Subject: Delivery robot for hotels and hospitals

Hello,

We run delivery robots for hotels, hospitals and offices. We own them, keep them running and pay for every repair. We want an indoor robot with a closed cabinet that takes room orders, medicines and post to the door unaccompanied. We expect to need 1,000 a year, at a middle price.

It needs two compartments that open separately and stay locked if the power fails. Together they carry 15 kg. Each must take goods 280 mm wide and 350 mm deep. One is for goods 200 mm tall, the other for goods 280 mm tall, put in upright. Opening must take under 4 seconds, and nothing may then stand outside the robot's outline. A closing door may not press on a hand with more than 75 N.

Corridors and lifts are tight: at most 470 mm wide, 550 long and 1,100 high, and able to turn on the spot in 650 mm. Two people lift it into a van, so 65 kg is the limit. It runs at up to 1.5 m/s and must stop within a metre on dry, level tile, fully loaded. It meets 1 in 12 ramps, 10 mm sills and 30 mm lift gaps.

A shift is 7 hours. It then recharges by itself in under 6 hours at our existing docks, which have two sprung pins 40 mm apart, 70 mm above the floor.

Guests use a touch screen standing up, and anyone must be able to reach a stop button. Staff wipe the robot with disinfectant daily, and a spilled drink must not reach the electronics. Our technicians must be able to change a battery or a wheel motor on site with hand tools, leaving the cabinet standing.

I understand that you have your own assembly and machine shops, with outside firms for castings, plastics, sheet metal, extrusions, printing, springs, electronics and finishing.

Regards,
Fleet operations

## Design

## What the corridors ask

I allow 55 kg for the robot, so 70 kg loaded, or 687 N. A 1 in 12 ramp pulls back with 687 × 0.083 = 57 N. Turning in 650 mm puts the drive axle at mid-length: 100 mm behind the middle, a 400 × 490 body with 80 mm corners would sweep 742 mm.

## Choices that set the layout

| Question | Option | Result |
|---|---|---|
| Doors | Hinged | Sweeps a door's width outside the outline |
| | Slatted shutter | Stays inside, but its joints are hard to disinfect |
| | **Two rigid doors sliding past each other** | Stay inside; only one opens at a time |
| Floor contact | Drive wheels fixed to the frame | A 10 mm sill under the front castors lifts the middle 5 mm, and the tyres hang |
| | **Four fixed castor mounts, sprung drive wheels** | The tyres follow the floor |
| Door drive | Belt on one side | 50 N at 181 mm from the middle twists the door with 9 N m |
| | **One motor, cross shaft, belt each side** | Both edges move together |

The doors wrap round the front corners. The upper drops outside the lower; the lower rises 12 mm further in, behind the upper. The upper door travels 310 mm, which brings its edge 3.5 mm above the sill. Its top then still covers the lowest 32 mm of its compartment. This sets the height of the shelf: 30 mm lower, only 256 mm would be clear above the open door, too little for goods 280 mm tall.

## Keeping the tyres on the floor

Each hub motor sits in a carrier on a profile rail that leans back 15°. A spring of 2.2 N/mm, shortened from 96 to 56 mm, presses with 88 N. With the wheel's own weight, each tyre carries 120 N at any payload. The wheel can move 16 mm up and 17 mm down, where rubber buffers stop it. Spring force runs from 51 to 123 N over that travel.

The lean makes a wheel yield to a sill and grip harder as it climbs. In braking it works the other way: the tyres lose 0.27 N for each newton of braking.

## Driving and stopping 70 kg

- **Speed:** 1.5 m/s on 165 mm tyres is 174 rpm, so hub motors need no reducer.
- **Ramp:** 57 N, plus 49 N to accelerate at 0.7 m/s², is 4.4 N m a wheel. The motors give 6 N m rated.
- **Quick stop:** 1.9 m/s² takes 133 N, or 5.5 N m a wheel.
- **Grip:** at a friction of 0.5 the tyres hold F = 0.5 × (240 − 0.27F) = 106 N. That gives 1.5 m/s² and 0.75 m from full speed.
- **Tipping:** I estimate the loaded centre of mass at 0.38 m up. A quick stop then makes 51 N m. Over 480 N on the castors this shifts their load 0.11 m forward, and the front castors touch 0.15 m ahead. With all 15 kg 0.2 m ahead, 29 N m more would tip it, so the servo drive caps braking at 91 N, or 1.3 m/s² on the level (0.14 m), and the drive relay waits 1.5 s, not 1 s, as a stop from 0.7 m/s down a ramp takes 1.4 s.

## Moving and locking the doors

Each door has a 60 rpm worm gear motor under the lid. Pulleys of 20 teeth at 5 mm pitch move it 100 mm a turn, so 100 mm/s. The current limit leaves 0.8 N m, which on a 15.9 mm pitch radius is 50 N. A door weighs about 1 kg, so 10 N. The worm holds it without power and is the lock. Miniature rails guide both edges, and no wire runs to a door.

## Metal inside, mouldings outside

A thousand a year pays for moulds, but not for stamping dies, so the sheet parts are laser cut, and bent where needed. The cabinet walls are aluminium: about 1.1 kg each against 3.3 kg in steel, high above the floor.

| Pieces | Material | Process and what it asks |
|---|---|---|
| Base shells, panels, lid, sill | ABS | Moulded, painted; 3 mm walls, 0.6° draft; slides for the front shell's grilles |
| Doors | PC-ABS | Moulded, painted; screw holes drilled in a jig |
| Liners, surround | ABS | Moulded in white, cored along the compartments |
| Light lenses; sensor window | PC; acrylic | Moulded; laser cut |
| Bottom plate | Steel S235, 4 mm | Laser cut, tapped |
| Side frames, spring seats; electronics tray | Steel S355, 4 and 2 mm | Laser, bent on 7.5 and 3 mm radii |
| Deck, battery tray and strap, splash guard, brackets, bridges, idler plates | Steel DC01 | Laser, bent where needed |
| Cabinet walls, shelf, top plate, braces, stiffeners | Aluminium 5052 | Laser, bent where needed; left bare |
| Carriers | Aluminium 6061 | Sawn, milled |
| Axle clamps; rail bars | Steel S355; S235 | Sawn, drilled |
| Half shafts; idlers; stubs; posts | Shaft steel; aluminium; stainless; free-cutting steel | Turned |
| Wheel springs | Spring steel | Coiled |
| Contact block; contacts | Phenolic laminate; brass | Milled; laser and bent |
| Belt clamps | PA6-GF30 | Moulded |
| Pads, seals, gasket | Foam | Die-cut |
| Power, door and light boards | FR4 | Etched, assembled |

Motors, castors, rails, belts, bearings, battery, computers, sensors, screen, switches and the microphones' membranes are bought.

## Power, sight and wiring

The battery holds 25.6 V × 30 Ah = 768 Wh. At 90 W that is 8.5 hours. At 6 A from the dock it fills in 5 hours.

Two lidars look out of slots in the base. Beyond 95 mm from the middle the side frames stop at 186 mm, below both lidar heads. One power and one data trunk rise behind the compartments. Leads to the base shells and the lid are coiled, so these can be moved away while still plugged in. The stop button, on the lid, is wired through the power trunk to the servo drive's quick-stop input, and a second contact drops the drive relay 1.5 s later.

## Building it and getting back in

The base is built up from the bottom plate: splash guard and power board, left frame, tray and sensor bridges, right frame, then castors and wheels. The deck closes it. Cabinet walls, door drives and liners follow, then the battery from behind, and the skin last.

For a battery change, four screws free the rear shell. Two bolts, two plugs and the two charging leads' screws then release the drawer. For a wheel motor the robot stands on blocks, as the axle clamp is undone from below. With the shells off and its plug pulled, the motor then comes out sideways.

## Against the brief

| Target | Verdict |
|---|---|
| 470 × 550 × 1,100 mm; turn in 650 mm | Met: about 420 × 495 × 1,070 with the stop button; about 575 |
| 65 kg, lifted by two | Mass met: 55 kg. Lift **missed**: there are no handles. It needs four removable grips on the deck, clear of the doors' brackets. Their seats, and the way to them through the skin, are to be worked out, and the lift itself is to be tested |
| Goods 280 × 350 mm, 200 tall | Met: 316 mm at the narrowest, 406 deep, 229 clear over the lip |
| Goods 280 mm tall, put in upright | Met: 311 mm inside, and 286 mm clear above the open door, or 283 mm at the far end of goods 350 mm deep |
| 15 kg; locked without power | Locking met. 15 kg met with the load centred; a quick stop with all of it at the very front of the upper compartment is to be tested |
| Open in 4 s, inside the outline | Met: 3.1 and 2.5 s |
| Closing force 75 N | About 60 N with the lower door's weight; impact to be tested |
| 1.5 m/s; stop in 1 m | Speed met. Stop to be tested: 0.87 m as capped, at a friction of 0.5, leaves only 0.09 s for the brakes to answer |
| 1 in 12 ramp | Climbing met, and going down at 0.7 m/s. Standing there without power **missed**: the wheels have no brake |
| 10 mm sill | To be tested: lifting the loaded front takes 2.2 J, and 0.3 m/s brings 3.2 J. From a standstill it can't climb one: the front castors ask for 250 N, and the tyres hold 139 N at a friction of 0.5. It must back off and take a run-up; if that fails in the test, larger front castors are to be worked out |
| 30 mm gap | Castors sink 4 mm; to be tested |
| 7 h; recharge in 6 h at your docks | Shift met with a new battery: 8.5 h, and still 7 h if the two wheel brakes draw no more than 19 W together. 7 h at 90 W takes 630 Wh, so a battery below 82% of its capacity must be changed, and sooner with the brakes. Recharge to be tested: 5 h at 6 A, plus the taper and what the computers draw meanwhile. With screen and sensors that is 34 W, or 1.3 A, which makes 6.4 h from empty, so they must sleep at the dock. Docks' pins met: contacts centred 40 mm apart, spanning 70 mm height. Whether the docks give 6 A at 29.2 V, for eight cells, plus the diodes' drop is to be asked of the buyer |
| Spills, disinfectant | A 9 mm lip and a foam seal hold a spill in a compartment, and watertight membranes keep one on top out of the lid's three microphone holes. Spills and wiping to be tested |
| Screen and stop button | Screen met: its middle is 1,018 mm up, and it tilts 7° in the lid. Button met: a watertight one stands on the lid, 1,070 mm up and 86 mm in from the side, for people standing or seated. In front, 159 mm up, it would be out of reach for anyone who cannot bend |
| Battery and wheel motor on site | Battery met. Wheel motor met once the robot is on blocks; raising it there needs the missing grips, or a jack and a seat for it, still to be worked out |
| Middle price | Not costed: prices for the bought and outside parts are needed first |

These weak spots remain:

- Down a 1 in 12 ramp, loaded, the capped braking leaves 0.5 m/s², so 2.3 m from full speed. Software holds it to 0.7 m/s there, from which it stops in 0.5 m.
- Loaded sills need a dry floor and a run-up. Heavy goods at the very front use up the tipping margin; if they tip it in the test, a stop in the compartment must keep them further back.
- The wheels have no brake. Without power the shorted motors let the robot creep on a ramp. Each needs a spring-applied brake of 3 N m, as the ramp asks for 2.4; width and current are to be worked out. A power cut at full speed adds the brakes' 73 N to the pull of the shorted motors: whether that passes the 91 N cap and tips the robot is to be tested.
- The doors have no safety edge, hand release or seals. Goods stay locked in until power returns. So does a hand caught just then: soft edges must let it slip out, and a keyed release free the door. Room for both is to be worked out, as the shut doors leave only 1 mm at the sill and 2 mm under the lid.

Three things are not in the model that follows, and all hold up its release: the wheel brakes, the doors' soft edges and releases, and the grips.

design.py (build123d, millimetres) builds the pieces and their assembly, and ends with product, the parts list, where each made piece names the folder of its shop programs. Its other words: bodies: what moves as one, the first standing still; joins: how the copies of a body hold; joints: a tree, each at 0 in the pose drawn; holds_by: the pair that keeps a setting, or hand, or load; flexible: thin and springy; stops: copies that meet at the end of a range; couples: gears, screws, belts and cables; rolls: how it runs on the floor; springs: their two ends; cables: drawn only; order: each copy with the way it comes from, and how far; show: about six seconds of the product at work; along: threaded on before the wire is fixed; carries: the load of its use; yearly: how many are made in a year; spec: the ratings, loads, sizes and flows of such a product; drives: what moves each axis; tools: tool points with their payload. Part 1 of 4:

FILE: design.py
"""Two-compartment indoor delivery robot. The front faces -y; the pieces of the skin and the frame are drawn on the robot's own centre line and floor."""
import math
from functools import cache

from build123d import *


# ---- Skin
HALF_W, HALF_D, CORNER = 200, 245, 80  # plan of the cabinet
CX, CY = HALF_W - CORNER, HALF_D - CORNER  # centre of its corners
WALL, RIB = 3, 1.8  # all mouldings
DRAFT = math.tan(math.radians(0.6))
SEAM = 0.8  # between neighbouring panels
DECK_TOP = 270
SKIRT_SIDE, SKIRT_END = 34, 39  # lower edge of the base at mid-side and at the ends
SWELL = [(218, 210), (260, 201.8)]  # height, half width of the base at mid-side
SCOOP = [(34, -2), (46, 0.4), (60, 0.8), (105, 1.2), (160, 3.2), (182, 3.5), (198, 0)]  # height, how far the corners lie in
NOSE = [(34, -2), (46, 0.4), (60, 0.8), (105, 1.2), (150, 0)]  # the same for the middle of the front
TAIL = [(34, -3), (46, -1), (60, -0.6), (140, 1), (170, 2), (198, 0)]  # the same for the rear
CREASE, CREASE_W = [(90, 20), (198, 92)], 8  # height, half width of the nose; width of its flank
FRONT_SLOT = dict(end=123, low=221, high=247.5, flare=DRAFT)
REAR_SLOT = dict(end=37, low=197, high=231, flare=1.8 * DRAFT)
SLOT_EDGE_R = 1.5  # round the slots' mouths
SLOT_ROOT_W = 160  # flat middle of the rear slot's back wall
STOP_AT, STOP_SEAT = (-114, 20), 1030.7  # the stop button stands on a flat boss of the lid
WINDOW_Z, WINDOW_W, WINDOW_H, WINDOW_T = 204.5, 48, 23, 1.5
LIGHT_Z0, LIGHT_Z1, LIGHT_TURN = 162, 181, 40  # the lens lies square to a line at this angle
LIGHT_ENDS = (-83, -74, -69, 47, 40, 33)  # along the lens: inner tip, shoulder and top; outer tip, shoulder and foot
LIGHT_MID, LIGHT_BOSSES, LIGHT_SEAT = (LIGHT_Z0 + LIGHT_Z1) / 2, (-48, 22), 42  # the lamp board's seat along and behind the lens
LENS_IN = 0.8  # the lenses lie this far inside the skin
GRILLE_Y, GRILLE_Z, GRILLE_PITCH, GRILLE_HOLE = -144, 120, (3.5, 5.25), 2
SEAM_LOCKS, LOCK_H = ((72, 205), (100, 175)), 18  # heights at which the rear and the front shell reach behind the other's wall
SILL_LOW, SILL_TOP, SILL_END = 272, 279.5, -173.5
WRAP_END = -CY - SEAM - 0.4  # side edges of the rear panel
DOOR_END = -CY - SEAM / 2 - 2  # side edges of the upper door, which run past the side panels
DOOR_STEP = 12  # the lower door lies this far inside the upper
UPPER_LOW, UPPER_TOP, UPPER_TRAVEL = 593, 962.5, 310
LOWER_LOW, LOWER_TOP, LOWER_TRAVEL = 278, 613, 245
NOTCH_Y, NOTCH_TOP = -174, 337  # at the foot of the lower door's edge
LID_SEAM, LID_BROW, BROW_Y = 943.4, 964.6, (-222, -198)  # lower edge of the lid at the sides and the front, and the slope between
SHOULDER, TILT = 1000.5, 7
CROWN = [(-6, 1029.8), (30, 1030), (70, 1028), (140, 1021), (205, 1012.5), (250, 1005)]  # y, z of the lid behind the screen
FLANK = [(203, 999), (172, 1012), (146, 1035)]  # x, z of the lid's hollow flank
CREST_R, RIM_R = 16, 3  # blends between crown and flank, and round the lid's top
GLASS_W, GLASS_H, GLASS_T, SCREEN_Y = 260, 180, 2, -98.5
GLASS_ROOM, GASKET_T, GASKET_W = 1.1, 1, 9  # the glass lies on a frame of foam tape
LCD_W, LCD_H, LCD_T = 232, 150, 8
PICTURE_W, PICTURE_H = 217, 136
MIC_Y, MIC_PORTS, MIC_HOLE = 51, (-120, 0, 120), 2.5
MEMBRANE_D, MEMBRANE_T, MEMBRANE_UP = 9.5, 0.3, 5.5  # one under each port; the last: its seat above the microphones' board

# ---- Fixings of the skin
PLATE_Z, PLATE_T = 50, 4
LUG_X, LUG_Y = 60, 226  # screws under the bottom plate
EAR_X, EAR_Y, EAR_Z = 55, 120, (234, 214)  # screws in the back walls of the front and the rear slot
LIDAR_Y, LIDAR_W = 163, 56
TAB_Y, TAB_X, TAB_Z, TAB_W = 140, 90, 960, 24  # tabs and tongues of the side and rear panels
TAB_IN, TONGUE_IN = 10, 12  # their inner faces, from the outside
TAB_TOP, TAB_FLOAT, TAB_WASHER = TAB_Z + 10, 1.5, (9, 4.3, 0.8)  # the tabs slide this far each way under nylon washers, as the panels' length strays and grows
PANEL_GAP = 2  # leaves the panels that room under the lid's edge
SILL_SCREWS = [(x, -198) for x in (-120, 0, 120)]
FINGER_L, FINGER_W, FINGER_T, FINGER_PITCH, FINGER_GAP = 10, 4, 1.4, 14, 0.4  # two to each lock of the seam
SIDE_RIM = 5.5  # depth of the side panel's edge
STIFFENER_Y, STIFFENER_W, STIFFENER_T, STIFFENER_ENDS = 122, 20, 3, (280, 930)
PANEL_POST_Z, PANEL_DROP = 587.5, 8  # the side panels drop this far on to their posts and into the deck
LID_POSTS, POST_H = [(x, y) for x in (-140, 140) for y in (-140, 160)], 40
POST_HEAD, POST_RELIEF, POST_STUD, POST_NECK = (9, 1.2), (3, 1.2), (4, 6), 5  # diameter and length of each; diameter of the neck
LID_SLIDE, LOCK_Y, LOCK_SINK = 8, 244.8, 6.9  # with its one screw out, the lid slides back and lifts off; the skirt's face there, and the countersink
MIC_SCREWS, MIC_Z = [(x, MIC_Y) for x in (-60, 60)], 1020
SWITCH_AT, SWITCH_Y, FAN_AT, FAN_PITCH, FAN_Y = (-55, 128), 243.2, (50, 128), 40, 234  # as the rear shell sees them
CONTACT_W, CONTACT_TOP = 100, 88

# ---- Compartments
ROOM_W, ROOM_DEEP, ROOM_R = 320, 409, 14
ROOMS = {"lower": (402.5, 235), "upper": (779.5, 315)}  # middle and height
BAND_IN = 24  # the shelves' noses, from the outside
MOUTH_Y = -170  # where liner and surround meet
BACK_Y = ROOM_DEEP - HALF_D + BAND_IN
JAMB_X, JAMB_SCREW_X, JAMB_SCREW_DZ = 182, 176, 90
JAMB_HOLE, JAMB_WASHER = 5, (9, 3.2, 0.8)  # the holes take up the mouldings' shrinkage
LIP_H = 9  # on each nose: keeps goods out of the doors' way, and spills in the compartment
SEAL_W, SEAL_H, SEAL_T, SEAL_SEAT = 5, 40, 1.5, 1  # foam between liner and surround, and the depth of its rebate
BRACE_Y, BRACE_BOSS_X = 205, 110
LAMP_DROP = 22

# ---- Door guides
SIDE_X, SIDE_T = 168, 2  # inner face and thickness of the cabinet's walls
BRACKET_X, BRACKET_T = 188, 2
TONGUE_Y, TONGUE_T, DOOR_SCREW_Y = -138, 1.9, -146
UPPER_SCREWS_Z, LOWER_SCREWS_Z, DOOR_HOLE = (830, 877, 924), (350, 372, 394), 3.2
TOP_Z, TOP_T = 944, 2

CLEAR = {3: 3.4, 4: 4.5, 5: 5.5, 6: 6.6}  # clearance holes
CLINCH = {3: (4.2, 6.3, 1.5), 4: (5.4, 7.9, 2), 5: (6.4, 8.7, 2), 6: (8.7, 11, 4)}  # self-clinching nuts: shank, body, height
NUT_HOLE = {d: nut[0] for d, nut in CLINCH.items()}
PILOT = 2.4  # for 2.9 screws that form their thread
BOTH = (-1, 1)
UP, DOWN = (Align.CENTER, Align.CENTER, Align.MIN), (Align.CENTER, Align.CENTER, Align.MAX)

# ---- Chassis
PLATE_TOP, PLATE_IN = PLATE_Z + PLATE_T, 8
DECK_T, DECK_IN, DECK_EAR = 3, 5.2, (198.3, 30)  # the last: reach and width of the ears that back the shells' seam
FRAME_X, FRAME_T = 85, 4  # inner face and thickness of the side frames
FRAME_R, TRAY_R = 7.5, 3  # inside radii of the bends in S355: side frames and spring seats; electronics tray
FRAME_END, FRAME_WAIST, FRAME_SHOULDER = 200, 95, 186
FOOT_Y, FOOT_W, FOOT_LEG, FOOT_SCREWS = 86, 44, 27, [(103, y) for y in (-95, -75, 75, 95)]
SEAT_W, SEAT_LEGS = 78, (87, 66)  # flanges of the castors; the front one carries the speaker too
DECK_SCREWS = [(105, y) for y in (-76, 0, 76)]
THIN = 2  # trays and brackets
BATTERY_Y, BATTERY_W, BATTERY_L, BATTERY_H, BATTERY_T = 25, 150, 260, 100, 1.5  # the last: sheet of its tray and strap
BATTERY_Z, STRAP_W, STRAP_FOOT, STRAP_GAP = PLATE_TOP + BATTERY_T, 44, 18, 3
BATTERY_PAD = (STRAP_W - 4, BATTERY_L - 30, 4)  # foam, squeezed into the gap
STRAP_STUDS, STUD_D, STUD_L = [(x, BATTERY_Y + s * (BATTERY_L / 2 + 11)) for x in (-13, 13) for s in BOTH], 4, 10
DRAWER_X, DRAWER_H, DRAWER_SIDE, DRAWER_END = BATTERY_W / 2 + 0.5 + BATTERY_T, 30, 135, 236  # the battery's tray; where its sides and its tail end
PRONG_Z, PRONG_H, PRONG_TIP = 71, 10, -133  # its sides end in prongs, which enter the splash guard's back wall
GUARD_X, GUARD_H, GUARD_ENDS, GUARD_BACK = 57.5, 45, (-232, -125.5), (168, 22)  # the last: width and height of that wall
TRAY_TOP, TRAY_SCREWS, TRAY_SIDE = 188, [(y, 173) for y in (-84, -36, 84)], 94
COMPUTER_Y, DRIVE_Y, CASE_W, CASE_L, CASE_T = -53, 53, 128, 86, 2
CASE_SCREWS = [(x, y) for x in (-70, 70) for y in (-34, 34)]
PORT_Z, PORT_W, PORT_H, PORT_PITCH = 208, 56, 32, (26, 12)  # windows in the side frames, each over four sockets
BRIDGE_TOPS, BRIDGE_W = (196, 170), 66  # front and rear
BRIDGE_SCREWS, BRIDGE_DROP = (LIDAR_Y - 18, LIDAR_Y + 18), 18
LIDAR_PITCH, LIDAR_BASE, LIDAR_H = 44, 24.5, 46
DEPTH_Y, DEPTH_W, DEPTH_L, DEPTH_H, DEPTH_PITCH = -222, 46, 30, 18, 30
SPEAKER_X, SPEAKER_W, SPEAKER_PITCH, SPEAKER_CUT, SPEAKER_DEEP, SPEAKER_T = 186, 52, 42, 48, 32, 0.8
SPEAKER_FEET = [(160, GRILLE_Y + dy) for dy in (-12, 12)]
BLOCK_Y, BLOCK_BACK, BLOCK_TOP, BLOCK_BOLT_X = 213, 243.5, 84, 42  # insulating block of the charging contacts
CONTACT_X, CONTACT_Y, CONTACT_T, CONTACT_WIDE = 20, 224, 1.5, 28
TERMINAL_Y, TERMINAL_W, TERMINAL_T, LOCK_WASHER = 204, 14, 0.8, (7.6, 4.1, 0.9)  # each lead is screwed to a tongue of its contact, clear of the block
GROMMET_HOLE, GROMMET_BORE, GROMMET_Y = 30, 24, 210  # the trunk's plugs pass through

# ---- Wheels and suspension
# The guides lean back: a wheel yields to a sill, grips harder as it climbs, and lifts the frame less as it brakes.
WHEEL_D, WHEEL_W, WHEEL_X = 165, 44, 168
AXLE_Z, AXLE_D, AXLE_FLATS = WHEEL_D / 2, 17, 14
CASTOR_X, CASTOR_Y, CASTOR_D, CASTOR_W, CASTOR_TREAD, CASTOR_TRAIL = 121, 170, 60, 56, 17, 18
CASTOR_H, CASTOR_PLATE, CASTOR_PITCH, CASTOR_ROOM = 79, 56, 38, 124
WEB_X, SEAT_TOP = FRAME_X + FRAME_T, CASTOR_H + FRAME_T
LEAN, BUMP, DROOP = 15, 16, 17  # degrees from upright; the wheel's way up and down
BUMPER_D, BUMPER_H, BUMPER_THREAD, BUMPER_STUD, DROOP_Y = 16, 20, 5, 10, -55  # rubber buffers: two meet inside each spring, and one stands on the bottom plate
CLAMP_NOTCH = (114, -32, 20)  # in the bottom plate: its inner edge and its ends

# ---- Wheel guides: y and z run from the axle, across the guide and along it
GUIDE = Pos(0, 0, AXLE_Z) * Rot(-LEAN, 0, 0)
GUIDE_Y, GUIDE_Z, GUIDE_L, GUIDE_PITCH, GUIDE_FLOOR = -42, 39, 140, 60, 9.7  # profile rail 15
SLIDER_H, SLIDER_W, SLIDER_L, SLIDER_PITCH, SLIDER_THREAD = 28, 34, 61.4, 26, 5  # its standard carriage
CARRIER_W, CARRIER_H, CARRIER_ENDS, CARRIER_LOW, CARRIER_WASHER = 25, 40, (-62, 22), -3.5, (9, 4.3, 0.8)
AXLE_END = WEB_X + SLIDER_H
CARRIER_X, CARRIER_MID, CARRIER_TOP = AXLE_END + CARRIER_W / 2, CARRIER_LOW + CARRIER_H / 2, CARRIER_LOW + CARRIER_H
CLAMP_L, CLAMP_T, CLAMP_THREAD = 40, 8, 15
CLAMP_SCREWS = [(x, y) for x in (-6.5, 6.5) for y in (-14, 14)]
SPRING_D, SPRING_WIRE, SPRING_COILS, SPRING_FREE, SPRING_L = 23, 2.2, 12, 96, 2 * BUMPER_H + BUMP  # 2.2 N/mm, and 88 N as fitted
PERCH_Z, PERCH_W, PERCH_REACH, PERCH_LEG = CARRIER_TOP + SPRING_L, 48, 54, 41  # the spring's upper seat
PERCH_SCREWS = [(y, 64) for y in (-17, 17)]

# ---- Cabinet frame
SIDE_OUT, SIDE_FRONT, SIDE_TOP = SIDE_X + SIDE_T, MOUTH_Y + WALL, 970
SIDE_FEET = [(152, y) for y in (-130, 20, 170)]
SHELF_TOP, SHELF_TABS, SHELF_SCREW_Z = 607, (-146, 45, 150), 593
SHELF_FRONT, SHELF_LIP = -178, 300  # its lip reaches into the surround, under the upper liner's flange
FLOOR_SEATS = {"lower": DECK_TOP, "upper": SHELF_TOP}  # what each liner's flange stands on
TOP_TABS, TOP_SCREW_Z = (-112, 60, 180), 958
BRACE_H, BRACE_SCREW_Y = 36, 191
PAD_W, PAD_L, PAD_T, PAD_R, PAD_Y = 280, 60, 12, 5, 0
TRUNK_Y, TRUNK_XS = 214, (35, -45)  # where the trunks and the lamps' leads rise
LAMP_L, LAMP_H, LAMP_T = 200, 14, 8

# ---- Door drives
BAR_W, BAR_T, BAR_ENDS, RAIL_Y = 20, 5, (276, 961), -92
BAR_SCREWS_Z = (322, 447, 547, 682, 807, 907)
RAIL_X, RAIL_PITCH, RAIL_FLOOR, CARRIAGE_L, CARRIAGE_PITCH = SIDE_OUT + BAR_T, 25, 3.5, 46, 20  # miniature rail 12, long carriage
BUFFER_D, BUFFERS_Z = 12, (283, 586, 954)
BELT_X, BELT_W, BELT_PITCH, TEETH = 181, 10, 5, 20  # T5
PITCH_R = TEETH * BELT_PITCH / math.tau
SHAFT_Z, SHAFT_D, SHAFT_ENDS = 972, 8, (33, 194.5)
FLANGE_D, FLANGE_T, FACE_W, HUB_L = 36, 1.5, 12, 6  # pulleys and idlers
IDLER_D, IDLER_PLATE_T, IDLER_SLOTS, WASHER_T = 28.6, 3, (32, 52), 1
IDLER_SLACK, IDLER_TAKE_UP = 8, 2  # it slides up to let the belt over its flange, and down to tension it
IDLER_BEARING = (8, 22, 7)  # 608: bore, outside, width
UNIT_PITCH = 37  # between the bolts of a flanged bearing unit KFL08
GEARBOX_L, GEARBOX_W, GEARBOX_H, GEARBOX_OFF, GEARBOX_PITCH, GEARBOX_FLAT = 58, 40, 33, 11, (48, 30), 3
MOTOR_D, MOTOR_L, MOTOR_FEET = 31.5, 64, [(36, y) for y in (-25, 25)]
COUPLING_X, COUPLING_L, COUPLING_SCREWS = 21, 24, (5, 19)
GRIP_L, GRIP_SCREWS = 30, [(-7, z) for z in (-9, 9)]  # belt clamp; its screws from the belt's pitch line, in slots one tooth long
CARRIAGE_W, DOWEL_D, DOWEL_L, DOWEL_DZ = 27, 3, 6, 13  # two dowels bear on each carriage's sides, against the door's weight, and keep the door upright
DOWEL_HOLE = DOWEL_D - 0.02
DOORS = {  # travel; shaft's y; way that the motor points; belt length; heights of carriage and belt clamp when shut; rail's length and middle
    "lower": dict(travel=LOWER_TRAVEL, y=-45, motor=-1, belt=1460, carriage=312, grip=332, rail=290, middle=434.5),
    "upper": dict(travel=-UPPER_TRAVEL, y=5, motor=1, belt=920, carriage=925, grip=912, rail=355, middle=770),
}
SENSOR_Y, SENSOR_W, SENSOR_L, SENSOR_H, SENSOR_FLOOR = -122, 18, 30, 15, 10
SENSORS = [(299, -1), (565, 1), (609, -1), (921, 1)]  # height, and the way its sensing end points
SENSOR_SCREWS = [(y, -9) for y in (-4.5, 4.5)]

# ---- Boards: size, middle, screw pitches and where their sockets stand
BOARD_T, BOARD_LIFT, BOARD_R, BOARD_HOLE = 1.6, 8, 3, 3.2
POWER_BOARD = dict(size=(108, 96), at=(0, -180, BATTERY_Z + BOARD_LIFT), pitch=(96, 86), sockets={
    "battery": (31, 37), "drive": (-30, 37), "charge": (47, 23), "switch": (47, 4), "gauge": (48, -13), "fan": (-48, 14),
    "computer": (-32, -41), "enable": (-19, -41), "trunk": (-2, -41), "left light": (48, -30), "right light": (-48, -30)})
DOOR_BOARD = dict(size=(100, 70), at=(-75, 150, TOP_Z + TOP_T + BOARD_LIFT), pitch=(92, 62), sockets={
    "trunk": (28, 29), "computer": (45, 10), "lower": (13, -29), "upper": (31, -29), "lower lamp": (-10, 29), "upper lamp": (2, 29), "stop": (-44, 0), **{f"sensor {k}": (-36 + 11.5 * k, -29) for k in range(4)}})
LIGHT_BOARD = dict(size=(90, 16), pitch=LIGHT_BOSSES[1] - LIGHT_BOSSES[0])
HEAD_AT, HEAD_SIZE, HEAD_SCREWS = (72, 150), (90, 70, 22), [(x, y) for x in (-50, 50) for y in (-25, 25)]  # screen computer

# ---- Harness: its ways, and the clips that hold it on them
CLIP_WALL, CABLE_CLIP, LEAD_CLIP = 1.2, (16, 10.5, 20), (9, 5.5, 12)  # room across and up; length of the base
BEND = 3.2  # radius of bends and coils, in diameters of the lead
RISER_Y, RISER_Z, OVER_BOARD, UNDER_TRAY, OVER_CASES, OVER_SHAFTS = -113, 207.3, 94, 178, 246, 986
LANES, LANE_CLIPS = (38, 60, -60), (-70, 0, 70)  # x and y: aft under the tray and over the rear bridge, above the battery drawer's way
CASE_CLIPS, WEB_CLIPS, WHEEL_CLIP = ((-4, -45), (13, 60)), (-10, 75), (66, 165)  # x, y on the cases; y along the frames' tops; y, z above each wheel's loop
SPEAKER_CLIPS, SHELL_CLIP_X, SHELL_CLIP_Z = ((-66, 160), (-110, 128)), 92, 140  # the first: y, z on the frames
CLIP_Y, CLIPS_Z, TRIM_SIZE = -153.2, (430, 720, 910), (4.4, 18, 7)  # the sensors' leads rise here, and cross the wall's top on an edge trim
SENSOR_LANE, TOP_CLIPS = -94, (-95, -20, 55)  # they and the lower motor's lead lie on the top plate, under the shafts
COIL_Y, MIC_CLIP_X = 85, 32  # the coils of screen and microphones stand here


# ================================================================ Shapes that several pieces use
def facing(at, way, x_dir=None):
    """A place whose z axis points that way."""
    return Location(Plane(at, x_dir=x_dir or ((0, 1, 0) if abs(way[0]) > 0.9 else (1, 0, 0)), z_dir=way))


def block(x0, x1, y0, y1, z0, z1):
    return Solid.make_box(x1 - x0, y1 - y0, z1 - z0, Plane((x0, y0, z0)))


def peg(at, way, d, length, end_d=None):
    """A round from a point along a direction; with end_d it tapers."""
    plane = Plane(facing(at, way))
    return Solid.make_cone(d / 2, end_d / 2, length, plane) if end_d else Solid.make_cylinder(d / 2, length, plane)


def pilot(at, way, depth):
    """A cored hole for a screw that forms its thread."""
    return peg(at, way, PILOT + DRAFT * depth, depth, PILOT - DRAFT * depth)


def hexagon(across, z0, z1):
    with BuildPart() as part:
        with BuildSketch(Plane.XY.offset(z0)):
            RegularPolygon(across / 2, 6, major_radius=False)
        extrude(amount=z1 - z0)
    return part.part


def prism(plane, points, start, end, radius=0):
    """An outline on a plane, drawn out along its normal."""
    with BuildPart() as part:
        with BuildSketch(plane.offset(start)) as outline:
            with BuildLine():
                Polyline(*points, close=True)
            make_face()
            if radius:
                fillet(outline.vertices(), radius)
        extrude(amount=end - start, dir=plane.z_dir)
    return part.part


def pad(at, way, w, h, length, r=0, slope=DRAFT):
    """A rectangle that narrows by its draft along a direction; a negative slope widens it."""
    with BuildPart() as part:
        for step in (0, length):
            less = step * slope
            with BuildSketch(Plane(facing(at, way)).offset(step)):
                RectangleRounded(w - 2 * less, h - 2 * less, r - less) if r else Rectangle(w - 2 * less, h - 2 * less)
        loft(ruled=True)
    return part.part


def column(inset, z0, z1, slope=0):
    """The plan of the cabinet, so far inside its skin."""
    if slope:
        return pad((0, 0, z0), (0, 0, 1), 2 * (HALF_W - inset), 2 * (HALF_D - inset), z1 - z0, CORNER - inset, slope)
    with BuildPart() as part:
        with BuildSketch(Plane.XY.offset(z0)):
            RectangleRounded(2 * (HALF_W - inset), 2 * (HALF_D - inset), CORNER - inset)
        extrude(amount=z1 - z0)
    return part.part


def eased(rows, z):
    """The value at a height, on a smooth curve through the rows."""
    z = min(max(z, rows[0][0]), rows[-1][0])
    rates = [(b[1] - a[1]) / (b[0] - a[0]) for a, b in zip(rows, rows[1:])]
    slopes = [0, *(2 * p * q / (p + q) if p * q > 0 else 0 for p, q in zip(rates, rates[1:])), 0]
    k = max(i for i in range(len(rates)) if rows[i][0] <= z)
    h = rows[k + 1][0] - rows[k][0]
    t = (z - rows[k][0]) / h
    return (1 + 2 * t) * (1 - t) ** 2 * rows[k][1] + t * (1 - t) ** 2 * h * slopes[k] + t * t * (3 - 2 * t) * rows[k + 1][1] + t * t * (t - 1) * h * slopes[k + 1]


# ================================================================ Base shells: both drawn facing -y, and pulled that way
def base_section(z, inset, front):
    """Half of the base's plan at one height: nose, its flank, corner and swelling side."""
    scoop, nose = (eased(SCOOP, z), eased(NOSE, z)) if front else (eased(TAIL, z),) * 2
    r, wide = CORNER - scoop - inset, eased(SWELL, z) + 0.5 * min(scoop, 0) ** 2 / 4 - inset
    lean = max(2 * (wide - CX - r) / CY - DRAFT, DRAFT)
    turn = math.pi / 2 - math.atan(lean)
    arm = 4 / 3 * math.tan(turn / 4) * r
    start, end = Vector(CX, -CY - r, z), Vector(CX + r * math.sin(turn), -CY - r * math.cos(turn), z)
    way, seam = Vector(math.cos(turn), math.sin(turn), 0), Vector(wide, 6, z)
    (z0, x0), (z1, x1) = CREASE
    a = x0 + (x1 - x0) * (z - z0) / (z1 - z0) if z0 < z < z1 else x0 if z <= z0 else x1
    tip, root = Vector(a, inset + nose - HALF_D, z), Vector(a + CREASE_W, start.Y, z)
    half = [[tip, tip + (3, 0, 0), root - (3, 0, 0), root], [root, start]] if front else []
    half += [[start, start + (arm, 0, 0), end - way * arm, end], [end, end + way * 55, seam - Vector(DRAFT, 1, 0) * 55, seam]]
    other = [[Vector(-p.X, p.Y, z) for p in run[::-1]] for run in half[::-1]]
    runs = [*other, [other[-1][-1], half[0][0]], *half, [seam, other[0][0]]]
    return Wire([Edge.make_line(*run) if len(run) == 2 else Edge.make_bezier(*run) for run in runs])


@cache
def base_body(inset, front, low=26, high=278):
    return Solid.make_loft([base_section(z, inset, front) for z in range(low, high + 1, 4)])


def base_limits():
    """Between the skirt's edge and the deck, from the seam forward."""
    top, y = DECK_TOP - SEAM, -SEAM / 2
    return prism(Plane.YZ, [(y, SKIRT_SIDE), (y, top), (-255, top), (-255, SKIRT_END)], -220, 220)


def scanner_slot(front, grow=0):
    """The room that a lidar looks out of; grown, the walls round it."""
    slot = FRONT_SLOT if front else REAR_SLOT
    end, low, high, flare = slot["end"], slot["low"] - grow, slot["high"] + grow, slot["flare"]
    root, reach = -EAR_Y - WALL + grow, 270 - end
    with BuildPart() as room:
        if front:
            add(prism(Plane.YZ, [(root, low), (root, high), (-270, high + flare * reach), (-270, low - flare * reach)], -230, 230, 3 + grow))
        else:  # the back wall runs in from both sides to the lidar
            add(prism(Plane.YZ, [(20 - end, low + 20 * flare), (20 - end, high - 20 * flare), (-270, high + flare * reach), (-270, low - flare * reach)], -240, 240))
            x, y = SLOT_ROOT_W / 2 - 0.3 * grow, -end + 1.2 * grow
            add(prism(Plane.XY, [(-230, -280), (230, -280), (230, y + 14), (x, root), (-x, root), (-230, y + 14)], 0, 300), mode=Mode.INTERSECT)
            fillet([e for e in room.edges() if e.center().Y > root - 1 and abs(e.tangent_at().Z) < 0.5], 2 + grow)
    return room.part


def oval(w, h, y0, y1):
    with BuildPart() as part:
        with BuildSketch(Plane.XZ.offset(-y0)):
            with Locations((0, WINDOW_Z)):
                SlotOverall(w, h)
        extrude(amount=y0 - y1)
    return part.part


LENS_PLANE = Plane((CX, -CY, 0), x_dir=(math.cos(math.radians(LIGHT_TURN)), math.sin(math.radians(LIGHT_TURN)), 0), z_dir=(math.sin(math.radians(LIGHT_TURN)), -math.cos(math.radians(LIGHT_TURN)), 0))


def light_outline(grow=0, slope=0):
    """The light's window in the +x corner, drawn out square to the lens; with a slope it narrows outward."""
    a, b, c, d, e, f = LIGHT_ENDS
    with BuildPart() as part:
        for depth in (20, 100):
            more = grow - slope * (depth - LIGHT_SEAT)
            low, high = LIGHT_Z0 - more, LIGHT_Z1 + more
            with BuildSketch(LENS_PLANE.offset(depth)) as outline:
                Polygon((a - 1.8 * more, low), (f + more / 2, low), (e + more, low + 4), (d + 1.4 * more, high), (c - more / 2, high), (b - more, high - 3), align=None)
                fillet(outline.vertices(), 1 + max(grow, 0))
        loft(ruled=True) if slope else extrude(outline.sketch, amount=-80)
    return part.part


def grille_holes():
    dy, dz = GRILLE_PITCH
    return [(GRILLE_Y + i * dy, GRILLE_Z + k * dz) for i in range(-7, 8) for k in range(-4, 5) if (i + k) % 2 == 0 and math.hypot(i * dy / 25.6, k * dz / 22.6) <= 1]


def shell_recesses(front):
    """What the outer half of the mould forms, besides the lidar's slot."""
    cuts = [peg((s * EAR_X, -EAR_Y - 5, EAR_Z[not front]), (0, 1, 0), CLEAR[4], 6) for s in BOTH]
    if front:
        light = light_outline()
        return cuts + [oval(WINDOW_W + 0.4, WINDOW_H + 0.4, -250, WINDOW_T - HALF_D), oval(WINDOW_W - 5, WINDOW_H - 6, -250, -240), light, light.mirror(Plane.YZ)]
    (sx, sz), (fx, fz) = SWITCH_AT, FAN_AT  # main switch, vents and charging window
    cuts += [pad((sx, -SWITCH_Y, sz), (0, -1, 0), 37, 31, 5, 3, -0.3), block(sx - 14.35, sx + 14.35, -250, -238, sz - 11, sz + 11), pad((0, -250, (PLATE_Z + PLATE_T + CONTACT_TOP) / 2), (0, 1, 0), CONTACT_W + 2, CONTACT_TOP - PLATE_Z - PLATE_T + 2, 12)]
    return cuts + [pad((fx, -250, fz + 6 * k), (0, 1, 0), 44 - 7 * max(abs(k) - 1, 0), 3.2, 12, 1.4) for k in range(-3, 4)]


def seam_fingers(front):
    """Ribs that run on past the seam and lie behind the other shell's wall."""
    x, run = SWELL[0][1] - WALL - FINGER_GAP, 160
    fin = [(x + WALL, FINGER_L - run), (x + WALL, -SEAM / 2), (x, -SEAM / 2), (x - 0.1, FINGER_L / 2), (x - 1.2, FINGER_L), (x - FINGER_W, FINGER_L), (x - FINGER_W - run * DRAFT, FINGER_L - run)]
    heights = [z + k * FINGER_PITCH / 2 for z in SEAM_LOCKS[front] for k in BOTH]
    return [prism(Plane.XY, [(s * u, v) for u, v in fin], z - 5, z + 5) & pad((s * x, FINGER_L + 1, z), (0, -1, 0), 30, FINGER_T, run + 2, 0, -DRAFT) for s in BOTH for z in heights]


def past_seam(front):
    """The fingers' tips; at its locks the rear shell's wall closes the seam."""
    x, tips = SWELL[0][1], [finger & block(-220, 220, -SEAM / 2, FINGER_L, 0, DECK_TOP) for finger in seam_fingers(front)]
    return tips + [pad((s * (x - WALL / 2), -SEAM / 2, z), (0, 1, 0), WALL - 0.3, LOCK_H, SEAM - 0.1) for s in BOTH * (not front) for z in SEAM_LOCKS[front]]


def shell_insides(front):
    """What stands into the shell's room."""
    solids = [scanner_slot(front, WALL), *seam_fingers(front)]
    lug = [(-250, PLATE_Z + 0.18), (-LUG_Y - 7, PLATE_Z), (2 - LUG_Y, PLATE_Z), (8 - LUG_Y, PLATE_Z - 0.1), (8 - LUG_Y, PLATE_Z - WALL + 0.15), (-250, PLATE_Z - WALL - 0.2)]
    solids += [prism(Plane.YZ, lug, -LUG_X - 15, LUG_X + 15) & pad((s * LUG_X, -251, PLATE_Z), (0, 1, 0), 20, 20, 40) for s in BOTH]
    if front:
        return solids + [oval(WINDOW_W + 5, WINDOW_H + 3, -250, -240.5)]
    return solids + [peg((FAN_AT[0] + i * FAN_PITCH / 2, -FAN_Y, FAN_AT[1] + k * FAN_PITCH / 2), (0, -1, 0), 6.5, 14, 6.9) for i in BOTH for k in BOTH]


def shell_pockets(front):
    """What the inner half of the mould takes from them: the way past the lidar, and pilot holes."""
    slot = FRONT_SLOT if front else REAR_SLOT
    solids = [pad((0, -LIDAR_Y - LIDAR_W / 2 - 1, slot["low"] - 3), (0, 1, 0), LIDAR_W + 2, 12, 76, 0, -DRAFT), pad((0, -EAR_Y - WALL - 0.5, slot["low"] + 11), (0, 1, 0), LIDAR_W + 1, 24, 5, 0, -DRAFT)]
    if not front:
        solids += [peg((FAN_AT[0] + i * FAN_PITCH / 2, 1 - FAN_Y, FAN_AT[1] + k * FAN_PITCH / 2), (0, -1, 0), PILOT, 8.5) for i in BOTH for k in BOTH]
    return solids


def shell_drillings():
    """Holes across the mould's pull: point, way, diameter, depth."""
    return [((s * LUG_X, -LUG_Y, PLATE_Z - WALL - 0.5), (0, 0, 1), CLEAR[4], 6) for s in BOTH]


def grille_pins(side):
    """The pins that form one side's grille, on a slide of the mould."""
    return [peg((side * 204, y, z), (-side, 0, 0), GRILLE_HOLE, 13) for y, z in grille_holes()]


@cache
def shell_room(front):
    with BuildPart() as room:
        add(base_body(WALL, front, 18, 286))
        add(shell_insides(front), mode=Mode.SUBTRACT)
        add(shell_pockets(front))
    return room.part


@cache
def shell_outside(front):
    with BuildPart() as body:
        add(base_body(0, front))
        add(base_limits(), mode=Mode.INTERSECT)
        add(scanner_slot(front), mode=Mode.SUBTRACT)
        fillet(body.edges(Select.NEW), SLOT_EDGE_R)
        add(shell_recesses(front), mode=Mode.SUBTRACT)
    return body.part


def base_shell(front):
    with BuildPart() as shell:
        add(shell_outside(front))
        add(shell_room(front), mode=Mode.SUBTRACT)
        add(past_seam(front))
        add([peg(*hole) for hole in shell_drillings()] + [pin for s in BOTH * front for pin in grille_pins(s)], mode=Mode.SUBTRACT)
    return shell.part


def make_front_shell():
    return base_shell(True)


def make_rear_shell():
    return base_shell(False)


# ================================================================ Lights and sensor window
def corner_skin(inset):
    """The corner of the base at the height of the lights."""
    with BuildPart() as part:
        add(column(inset + eased(SCOOP, LIGHT_MID), 140, 200))
        add(block(50, 210, -250, -CY, 140, 200), mode=Mode.INTERSECT)
    return part.part


def make_left_lens():
    with BuildPart() as lens:
        add(corner_skin(LENS_IN))
        add(light_outline(-0.2, DRAFT), mode=Mode.INTERSECT)
        add(corner_skin(WALL + 0.3) & light_outline(2.5))  # bonding rim behind the shell
        add(corner_skin(WALL + 0.3 + 1.5), mode=Mode.SUBTRACT)
        add(corner_skin(2.6) & light_outline(-2.4, DRAFT), mode=Mode.SUBTRACT)
        for u in LIGHT_BOSSES:
            at = LENS_PLANE.from_local_coords((u, LIGHT_MID, LIGHT_SEAT))
            add(peg(at, tuple(LENS_PLANE.z_dir), 5.8, 40, 6.6) & corner_skin(LENS_IN + 1))
            add(pilot(at, tuple(LENS_PLANE.z_dir), 12), mode=Mode.SUBTRACT)
    return lens.part


def make_right_lens():
    with BuildPart() as lens:
        add(make_left_lens())
        mirror(about=Plane.YZ, mode=Mode.REPLACE)
    return lens.part


def make_sensor_window():
    with BuildPart() as window:
        with BuildSketch():
            SlotOverall(WINDOW_W, WINDOW_H)
        extrude(amount=WINDOW_T)
    return window.part


# ================================================================ Doors and rear panel: drawn facing -y, and pulled that way
def inner_column(inset, z0, z1):
    """The plan of the lower door, whose sides run on straight and so need draft."""
    x, y = HALF_W - inset, inset - HALF_D
    half = [(x + DRAFT * (at - DOOR_SCREW_Y - 5), at) for at in (y, 0)]
    with BuildPart() as part:
        with BuildSketch(Plane.XY.offset(z0)) as plan:
            Polygon(*half, *[(-u, v) for u, v in half[::-1]], align=None)
            fillet(plan.vertices().group_by(Axis.Y)[0], CORNER - inset)
        extrude(amount=z1 - z0)
    return part.part


def wrap_body(inset, edge, plan=column):
    """The front of the cabinet's plan, within an outline seen from the side."""
    with BuildPart() as body:
        add(plan(inset, 250, 990))
        add(prism(Plane.YZ, edge, -210, 210), mode=Mode.INTERSECT)
    return body.part


def wrap_room(inset, low, high, rim_end, ribs_z, plan=column):
    """The hollow behind a wrapped panel, which leaves a rim at top and bottom and a grid of ribs."""
    face, run = inset + WALL - HALF_D, 90
    with BuildPart() as room:
        add(plan(inset + WALL, 240, 1000))
        for z, way in ((low, 1), (high, -1)):
            rim = prism(Plane.YZ, [(face - 1, z - 9 * way), (face - 1, z + 2.8 * way), (rim_end, z + (2.8 - DRAFT * (rim_end - face + 1)) * way), (rim_end, z - 9 * way)], -210, 210)
            add(rim - plan(inset + WALL + 5, 240, 1000), mode=Mode.SUBTRACT)
        add([pad((x, face - 1, (low + high) / 2), (0, 1, 0), RIB, high - low - 2, 6) for x in (-CX + 5, -CX / 3, CX / 3, CX - 5)], mode=Mode.SUBTRACT)
        add([pad((0, face - 1, low + (high - low) * (k + 1) / (ribs_z + 1)), (0, 1, 0), 2 * CX - 10, RIB, 5.5) for k in range(ribs_z)], mode=Mode.SUBTRACT)
    return room.part


def upper_door_body():
    side = LID_SEAM - 2
    return wrap_body(0, [(-250, UPPER_LOW), (DOOR_END, UPPER_LOW + 0.9), (DOOR_END, side - 0.4), (BROW_Y[1] - 0.8, side), (BROW_Y[0] - 0.8, UPPER_TOP - 0.3), (-250, UPPER_TOP)])


def door_drillings(upper):
    if upper:
        return [((s * (BRACKET_X + 6), DOOR_SCREW_Y, z), (-s, 0, 0), DOOR_HOLE, 7) for s in BOTH for z in UPPER_SCREWS_Z]
    return [((s * (BRACKET_X + 1), DOOR_SCREW_Y, z), (-s, 0, 0), 4, 7) for s in BOTH for z in LOWER_SCREWS_Z]


def upper_door_moulding():
    x, low, high = BRACKET_X + BRACKET_T, UPPER_SCREWS_Z[0] - 10, UPPER_SCREWS_Z[-1] + 10
    with BuildPart() as door:
        add(upper_door_body())
        add(wrap_room(0, UPPER_LOW, UPPER_TOP, BROW_Y[0] + 2, 3), mode=Mode.SUBTRACT)
        for s in BOTH:  # tongues that reach behind the side panels
            fin = [(x, DOOR_SCREW_Y - 4), (x, DOOR_SCREW_Y + 4), (x + 0.1, TONGUE_Y), (x + TONGUE_T - 0.1, TONGUE_Y), (x + TONGUE_T + 0.42, -189), (x + 4.4, -189.5), (x - 0.55, -203)]
            add(prism(Plane.XY, [(s * u, v) for u, v in fin], low - 1, high + 1) & pad((s * x, -204, (low + high) / 2), (0, 1, 0), 20, high - low + 1.4, 70))
    return door.part


def drilled(moulding, drillings):
    with BuildPart() as part:
        add(moulding)
        add([peg(*hole) for hole in drillings], mode=Mode.SUBTRACT)
    return part.part


def make_upper_door():
    return drilled(upper_door_moulding(), door_drillings(True))


def lower_door_body():
    end, high = -CY + 8, LOWER_SCREWS_Z[-1] + 9
    return wrap_body(DOOR_STEP, [(-250, LOWER_LOW), (NOTCH_Y, LOWER_LOW + 0.8), (NOTCH_Y, NOTCH_TOP - 6), (NOTCH_Y + 2, NOTCH_TOP - 2), (NOTCH_Y + 7, NOTCH_TOP), (TONGUE_Y, NOTCH_TOP + 2), (TONGUE_Y, high), (end, high + 2), (end, LOWER_TOP - 1), (-250, LOWER_TOP)], inner_column)


def lower_door_moulding():
    with BuildPart() as door:
        add(lower_door_body())
        add(wrap_room(DOOR_STEP, LOWER_LOW, LOWER_TOP, -190, 2, inner_column), mode=Mode.SUBTRACT)
    return door.part


def make_lower_door():
    return drilled(lower_door_moulding(), door_drillings(False))


PANEL_LOW, PANEL_TOP = DECK_TOP, LID_SEAM - PANEL_GAP


def rear_panel_body():
    return wrap_body(0, [(-250, PANEL_LOW), (WRAP_END, PANEL_LOW), (WRAP_END, PANEL_TOP), (-250, PANEL_TOP)])


def panel_tabs(face):
    """Outlines across a panel (depth from its outside, height) of the tab under the lid and the tongue in the deck."""
    tab = [(1, PANEL_TOP - 2.6), (TAB_IN, PANEL_TOP - 2.4), (TAB_IN, TAB_TOP), (TAB_IN - WALL, TAB_TOP), (TAB_IN - WALL, PANEL_TOP), (1, PANEL_TOP)]
    tongue = [(1, PANEL_LOW + 2.6), (TONGUE_IN, PANEL_LOW + 2.4), (TONGUE_IN, PANEL_LOW - 7), (TONGUE_IN - 1, PANEL_LOW - 7), (TONGUE_IN - WALL, PANEL_LOW - 4), (TONGUE_IN - WALL, PANEL_LOW), (1, PANEL_LOW)]
    return [[(face + u, z) for u, z in outline] for outline in (tab, tongue)]


def tab_slot(x, face):
    return window((x, face + TAB_IN, TAB_Z), (0, 1, 0), CLEAR[4], CLEAR[4] + 2 * TAB_FLOAT, CLEAR[4] / 2)


def make_rear_panel():
    with BuildPart() as panel:
        add(rear_panel_body())
        add(wrap_room(0, PANEL_LOW, PANEL_TOP, -185, 5), mode=Mode.SUBTRACT)
        for s in BOTH:
            add([prism(Plane.YZ, outline, s * TAB_X - TAB_W / 2, s * TAB_X + TAB_W / 2) for outline in panel_tabs(-HALF_D)])
            add(tab_slot(s * TAB_X, -HALF_D), mode=Mode.SUBTRACT)
    return panel.part


def make_side_panel():
    """Drawn like the rear panel, with its outside on y = 0."""
    w, h, mid = 2 * CY + SEAM, PANEL_TOP - PANEL_LOW, (PANEL_TOP + PANEL_LOW) / 2
    with BuildPart() as panel:
        add(pad((0, SIDE_RIM, mid), (0, -1, 0), w, h, SIDE_RIM))
        add(pad((0, SIDE_RIM, mid), (0, -1, 0), w - 5, h - 5, SIDE_RIM - WALL, 2), mode=Mode.SUBTRACT)
        ribs = [x for s in BOTH for x in (s * STIFFENER_Y / 3, *[s * STIFFENER_Y + k * (STIFFENER_W - RIB) / 2 for k in BOTH])]  # all run along the doors' way, and two carry each stiffener
        add([pad((x, WALL - 0.5, mid), (0, 1, 0), RIB, h - 2, SIDE_RIM - WALL + 0.5) for x in ribs])
        for s in BOTH:
            add([prism(Plane.YZ, outline, s * TAB_Y - TAB_W / 2, s * TAB_Y + TAB_W / 2) for outline in panel_tabs(0)])
            add(tab_slot(s * TAB_Y, 0), mode=Mode.SUBTRACT)
    return panel.part


def keyhole(at, way, slide):
    """In the sketch that is open: a post sits at that point, and its head passes so far along y from it."""
    with BuildSketch(mode=Mode.PRIVATE) as hole:
        with Locations((at[0], at[1] + way * (slide - 1) / 2)):
            SlotCenterToCenter(slide + 1, POST_NECK + 0.8, rotation=90)
        with Locations((at[0], at[1] + way * slide)):
            Circle(POST_HEAD[0] / 2 + 0.75)
    return hole.sketch


def make_panel_stiffener():
    """Bonded on two ribs, with which it makes a box; aluminium, as it passes over the door sensors. Its y is the robot's z."""
    with BuildPart() as strip:
        with BuildSketch():
            with Locations((0, sum(STIFFENER_ENDS) / 2)):
                RectangleRounded(STIFFENER_W, STIFFENER_ENDS[1] - STIFFENER_ENDS[0], 2)
            add(keyhole((0, PANEL_POST_Z), -1, PANEL_DROP), mode=Mode.SUBTRACT)
        extrude(amount=STIFFENER_T)
    return strip.part


# ================================================================ Sill and lid: pulled upward
SILL_FLOOR = SILL_TOP - 2.5


def sill_body():
    with BuildPart() as body:
        add(column(0.3, SILL_LOW, SILL_TOP, DRAFT))
        add(prism(Plane.YZ, [(-250, 260), (SILL_END + 0.1, 260), (SILL_END - 0.2, 290), (-250, 290)], -210, 210), mode=Mode.INTERSECT)
        add(column(DOOR_STEP - 0.8, SILL_FLOOR, SILL_TOP + 1, -0.1), mode=Mode.SUBTRACT)  # the lower door stands behind the rim
    return body.part


def make_sill():
    with BuildPart() as sill:
        add(sill_body())
        hollow = column(0.3 + WALL, SILL_LOW - 1, SILL_FLOOR, DRAFT) - column(DOOR_STEP - 0.8 - WALL, SILL_FLOOR - WALL, SILL_TOP, -0.1)
        add(hollow & block(-210, 210, -250, SILL_END - WALL, 260, 290), mode=Mode.SUBTRACT)
        for x, y in SILL_SCREWS:  # bosses and feet on the deck
            add(peg((x, y, DECK_TOP), (0, 0, 1), 9, 5, 9.2))
            add([pad((x + dx, y - 10, SILL_FLOOR - 2), (0, 0, -1), RIB, 42, SILL_FLOOR - 2 - DECK_TOP) for dx in (-14, 14)])
            add(peg((x, y, 265), (0, 0, 1), CLEAR[4], 20), mode=Mode.SUBTRACT)
    return sill.part


def ramp_z(y):
    return SHOULDER + (y + HALF_D) * math.tan(math.radians(TILT))


SCREEN = Location((0, SCREEN_Y, ramp_z(SCREEN_Y)), (TILT, 0, 0))

@cache
def lid_body(inset=0, side=None):
    """A ramp for the screen and a crown behind it, between two hollow flanks."""
    with BuildPart() as crown:
        with BuildSketch(Plane.YZ):
            with BuildLine():
                knee = CROWN[0][0] - 10
                Polyline((CROWN[-1][0], CROWN[-1][1] - inset), (CROWN[-1][0], 890), (-250, 890), (-250, ramp_z(-250) - inset), (knee, ramp_z(knee) - inset))
                Spline((knee, ramp_z(knee) - inset), *((y, z - inset) for y, z in CROWN[1:]), tangents=[(1, math.tan(math.radians(TILT))), (1, -0.18)])
            make_face()
        extrude(amount=210, both=True)
    with BuildPart() as flanks:
        with BuildSketch(Plane.XZ):
            with BuildLine():
                foot, waist, crest = [(x - inset * k, z - inset * math.sqrt(1 - k * k)) for (x, z), k in zip(FLANK, (0.25, 0.5, 0.75))]
                Polyline((0, 1040), (0, 895), (foot[0], 895), foot)
                ThreePointArc(foot, waist, crest)
                Polyline(crest, (crest[0], 1040), (0, 1040))
            make_face()
            mirror(about=Plane.YZ)
        extrude(amount=260, both=True)
    with BuildPart() as body:
        add(column((inset if side is None else side) - 0.1, 930, 1040, DRAFT))
        add(crown.part, mode=Mode.INTERSECT)
        add(flanks.part, mode=Mode.INTERSECT)
        fillet([e for e in body.edges() if e.center().Z > FLANK[1][1] - inset and e.bounding_box().size.Y > CORNER and FLANK[2][0] - inset < abs(e.center().X)], CREST_R - inset)
        if not inset:
            skirt = [face for face in body.faces() if face.bounding_box().size.Z > 50]
            fillet([e for face in skirt for e in face.edges() if e.bounding_box().min.Z > 990], RIM_R)
    return body.part


def lid_underside():
    """All that lies below the lid's edge."""
    return prism(Plane.YZ, [(-300, 860), (300, 860), (300, LID_SEAM), (BROW_Y[1], LID_SEAM), (BROW_Y[0], LID_BROW), (-300, LID_BROW)], -260, 260, 6)


def lid_recesses():
    seat = (SCREEN * Pos(0, 0, -GLASS_T / 2)).position
    glass = pad((0, seat.Y, 995), (0, 0, 1), GLASS_W + 2 * GLASS_ROOM - 0.3, GLASS_H * math.cos(math.radians(TILT)) + 2 * GLASS_ROOM, 40, 3, -DRAFT) & block(-150, 150, -110, 110, -GLASS_T - GASKET_T, 5).moved(SCREEN)
    window = pad((0, SCREEN_Y, 995), (0, 0, 1), LCD_W + 4, LCD_H + 4, 40, 3, -DRAFT)
    return [glass, window, peg((*STOP_AT, STOP_SEAT - 8), (0, 0, 1), 22.3, 12), *(peg((x, MIC_Y, 1022), (0, 0, 1), MIC_HOLE, 12) for x in MIC_PORTS)]


@cache
def lid_room():
    """The hollow of the lid, with the screen's ledge, ribs and bosses left standing."""
    seat = TOP_Z + TOP_T + POST_H
    with BuildPart() as room:
        add(lid_body(WALL))
        ledge = pad((0, SCREEN_Y, 990), (0, 0, 1), GLASS_W + 7.6, GLASS_H + 6.6, 50, 6, -DRAFT)
        add(ledge & block(-150, 150, -110, 110, -GLASS_T - GASKET_T - WALL, 5).moved(SCREEN), mode=Mode.SUBTRACT)
        add([pad((0, y, z), (0, 0, 1), 300, 1.5, 16, 0, -DRAFT) for y, z in ((20, 1018), (90, 1015), (LID_POSTS[1][1], 1007))], mode=Mode.SUBTRACT)
        add([peg((x, y, seat), (0, 0, 1), 9, 40, 9.9) for x, y in LID_POSTS], mode=Mode.SUBTRACT)
        add([peg((x, y, MIC_Z), (0, 0, 1), 6, 9, 6.2) for x, y in MIC_SCREWS], mode=Mode.SUBTRACT)
        add([peg((x, MIC_Y, MIC_Z), (0, 0, 1), 13.6, 9, 13.8) - peg((x, MIC_Y, MIC_Z), (0, 0, 1), 11, MEMBRANE_UP, 10.87) for x in MIC_PORTS], mode=Mode.SUBTRACT)  # ducts from the ports to the microphones, with a flat seat for each membrane
        for x, y in LID_POSTS:
            add([peg((x, y, seat - 1), (0, 0, 1), 5, 8), peg((x, y, seat + 6.5), (0, 0, 1), 4.6, 16.5 if y < 0 else 22, 4.1)])
        add([pilot((x, y, MIC_Z - 1), (0, 0, 1), 8) for x, y in MIC_SCREWS])
        add(peg((*STOP_AT, STOP_SEAT - WALL - 13), (0, 0, 1), 33.4, 13, 33))  # room for the stop button's nut
    return room.part


@cache
def lid_outside():
    with BuildPart() as body:
        add(lid_body())
        add(peg((*STOP_AT, STOP_SEAT - 2.7), (0, 0, 1), 38.2, 2.7, 38))  # the stop button's boss
        add([lid_underside(), *lid_recesses()], mode=Mode.SUBTRACT)
    return body.part


def make_screen_gasket():
    with BuildPart() as gasket:
        with BuildSketch():
            RectangleRounded(GLASS_W, GLASS_H, 2)
            RectangleRounded(GLASS_W - 2 * GASKET_W, GLASS_H - 2 * GASKET_W, 2, mode=Mode.SUBTRACT)
        extrude(amount=GASKET_T)
    return gasket.part


def make_lid():
    with BuildPart() as lid:
        add(lid_outside())
        add(lid_room(), mode=Mode.SUBTRACT)
        with Locations(facing((0, LOCK_Y, TAB_Z), (0, 1, 0))):
            CounterSinkHole(CLEAR[3] / 2, LOCK_SINK / 2, WALL + 1, 90)
    return lid.part


LID_POST = (12, POST_H, TOP_T + 0.3)  # across flats; lengths of the hexagon and the neck
PANEL_POST = (10, HALF_W - SIDE_RIM - STIFFENER_T - 0.2 - SIDE_X - SIDE_T, STIFFENER_T + 0.4)


def post(across, length, neck):
    """Its stud goes down from z = 0; neck and head hang in a keyhole."""
    with BuildPart() as part:
        add(hexagon(across, 0, length))
        add([peg((0, 0, length), (0, 0, 1), POST_NECK, neck), peg((0, 0, length + neck), (0, 0, 1), *POST_HEAD), peg((0, 0, 0), (0, 0, -1), *POST_RELIEF)])
        add(peg((0, 0, -POST_RELIEF[1]), (0, 0, -1), POST_STUD[0], POST_STUD[1] - POST_RELIEF[1]))
        chamfer(part.edges().group_by(Axis.Z)[0] + part.edges().group_by(Axis.Z)[-1], 0.4)
    return part.part


def make_lid_post():
    return post(*LID_POST)


def make_panel_post():
    return post(*PANEL_POST)


# ================================================================ Compartments: pulled along y
def room_mouth(name):
    more = DRAFT * (BACK_Y - MOUTH_Y)
    return ROOM_W + more, ROOMS[name][1] + more


def liner_room(name, grow=0):
    w, h = room_mouth(name)
    with BuildPart() as room:
        add(pad((0, MOUTH_Y, ROOMS[name][0]), (0, 1, 0), w + 2 * grow, h + 2 * grow, BACK_Y - MOUTH_Y + grow, ROOM_R + grow))
        fillet(room.faces().sort_by(Axis.Y)[-1].edges(), 6 + grow)
    return room.part


def jamb_screws(name):
    return [(s * JAMB_SCREW_X, ROOMS[name][0] + k * JAMB_SCREW_DZ) for s in BOTH for k in BOTH]


def lamp_z(name):
    return ROOMS[name][0] + ROOMS[name][1] / 2 - LAMP_DROP


def on_floor(name):
    """The middle of a compartment's floor at the mouth; z points back into it, and y down."""
    return facing((0, MOUTH_Y, ROOMS[name][0] - room_mouth(name)[1] / 2), (0, 1, 0))


def seal(thickness):
    """A U round the floor's edge."""
    w = room_mouth("lower")[0]
    with BuildPart() as part:
        with BuildSketch():
            with Locations((0, -SEAL_H)):
                RectangleRounded(w + 2 * SEAL_W, 2 * (SEAL_H + SEAL_W), ROOM_R + SEAL_W)
                RectangleRounded(w, 2 * SEAL_H, ROOM_R, mode=Mode.SUBTRACT)
                Rectangle(2 * w, 4 * SEAL_H, align=(Align.CENTER, Align.MAX), mode=Mode.SUBTRACT)
        extrude(amount=thickness)
    return part.part


def make_liner_seal():
    return seal(SEAL_T)


def seal_rebate(name):
    return on_floor(name) * seal(SEAL_SEAT)


SPRUE_D = 4.4


def liner(name):
    mid, foot = ROOMS[name][0], FLOOR_SEATS[name]
    top = mid + room_mouth(name)[1] / 2 + WALL + 0.3
    with BuildPart() as tub:
        add(liner_room(name, WALL))
        add(pad((0, MOUTH_Y, (foot + top) / 2), (0, 1, 0), 2 * JAMB_X, top - foot, WALL, 3))  # the flange stands on deck or shelf, and carries the floor's front edge
        add([peg((s * BRACE_BOSS_X, BACK_Y + 1, mid), (0, 1, 0), 6.8, BRACE_Y - BACK_Y - 1, 6.4) for s in BOTH])
        add(peg((0, BRACE_Y, mid), (0, -1, 0), SPRUE_D, BRACE_Y - BACK_Y - 1, SPRUE_D + 0.6))  # the sprue's root stays on, and bears on the brace
        add([liner_room(name), seal_rebate(name)], mode=Mode.SUBTRACT)
        add([pilot((s * BRACE_BOSS_X, BRACE_Y, mid), (0, -1, 0), 13) for s in BOTH], mode=Mode.SUBTRACT)
        add([peg((x, MOUTH_Y - 1, z), (0, 1, 0), JAMB_HOLE, 5) for x, z in jamb_screws(name)], mode=Mode.SUBTRACT)
        add(peg((0, BACK_Y - 1, lamp_z(name)), (0, 1, 0), 8, 5), mode=Mode.SUBTRACT)  # for the lamp's lead
    return tub.part


def make_lower_liner():
    return liner("lower")


def make_upper_liner():
    return liner("upper")


SURROUND_LOW, SURROUND_TOP = 279.6, 960


def surround_body():
    """Jambs, the noses of both shelves and a brow, on a flange that leaves a guide slot at each side."""
    mid, h = (SURROUND_LOW + SURROUND_TOP) / 2, SURROUND_TOP - SURROUND_LOW
    with BuildPart() as body:
        add(pad((0, MOUTH_Y - 1, mid), (0, -1, 0), room_mouth("lower")[0] + 7, h - 0.1, 60, ROOM_R + 2))
        add(column(BAND_IN, 250, 990), mode=Mode.INTERSECT)
        add(pad((0, MOUTH_Y, mid), (0, -1, 0), 2 * JAMB_X, h, WALL, 2))
        add([peg((x, MOUTH_Y, z), (0, -1, 0), JAMB_HOLE, 5) for name in ROOMS for x, z in jamb_screws(name)], mode=Mode.SUBTRACT)
    return body.part


def surround_mouth(name):
    """Cored from behind, up to the lip."""
    top = on_floor(name).position.Z + LIP_H
    with BuildPart() as mouth:
        add(pad((0, MOUTH_Y, ROOMS[name][0]), (0, -1, 0), *room_mouth(name), 60, ROOM_R))
        lip = prism(Plane.YZ, [(MOUTH_Y, top - 20), (MOUTH_Y, top), (MOUTH_Y - 70, top + 70 * DRAFT), (MOUTH_Y - 70, top - 20)], -200, 200)
        add(lip - column(BAND_IN + WALL, 250, 950), mode=Mode.SUBTRACT)
    return mouth.part


def make_surround():
    w = room_mouth("lower")[0]
    with BuildPart() as hollow:  # cored from behind, between the tunnels
        add(pad((0, MOUTH_Y, (SURROUND_LOW + SURROUND_TOP) / 2), (0, -1, 0), w + 1.4, SURROUND_TOP - SURROUND_LOW - 5.6, 60, ROOM_R - 0.8))
        add(column(BAND_IN + WALL, 250, 990), mode=Mode.INTERSECT)
        for name in ROOMS:
            add(pad((0, MOUTH_Y + 1, ROOMS[name][0]), (0, -1, 0), w + 5.6, room_mouth(name)[1] + 5.6, 62, ROOM_R + 2.8, -DRAFT), mode=Mode.SUBTRACT)
        add(block(-200, 200, -250, 0, 250, ROOMS["lower"][0]), mode=Mode.SUBTRACT)
    with BuildPart() as surround:
        add(surround_body())
        add([hollow.part, *map(surround_mouth, ROOMS)], mode=Mode.SUBTRACT)
    return surround.part


# ================================================================ Sheet metal: bends have an inside radius of one thickness, and more in S355
def flange(corner, out, to, width, leg, t, round_off=3, r=None):
    """A leg bent off a sheet's edge. corner: where the outer faces would meet; the sheet runs `out` toward it, and the leg runs on `to`."""
    outer = (r or t) + t
    with BuildPart() as part:
        with BuildSketch(Plane(corner, x_dir=-Vector(out), z_dir=Vector(to).cross(Vector(out)))):
            with BuildLine():
                Polyline((t, outer), (t, leg), (0, leg), (0, outer))
                RadiusArc((0, outer), (outer, 0), -outer)
                Line((outer, 0), (outer, t))
                RadiusArc((outer, t), (t, outer), outer - t)
            make_face()
        extrude(amount=width / 2, both=True)
        if round_off:
            fillet(part.edges().filter_by(Axis((0, 0, 0), out)).group_by(Axis((0, 0, 0), to))[-1], round_off)
    return part.part


def holes(points, way, d, depth=12):
    """Through holes, each given by a point in the sheet."""
    return [peg(Vector(at) - Vector(way) * depth / 2, way, d, depth) for at in points]
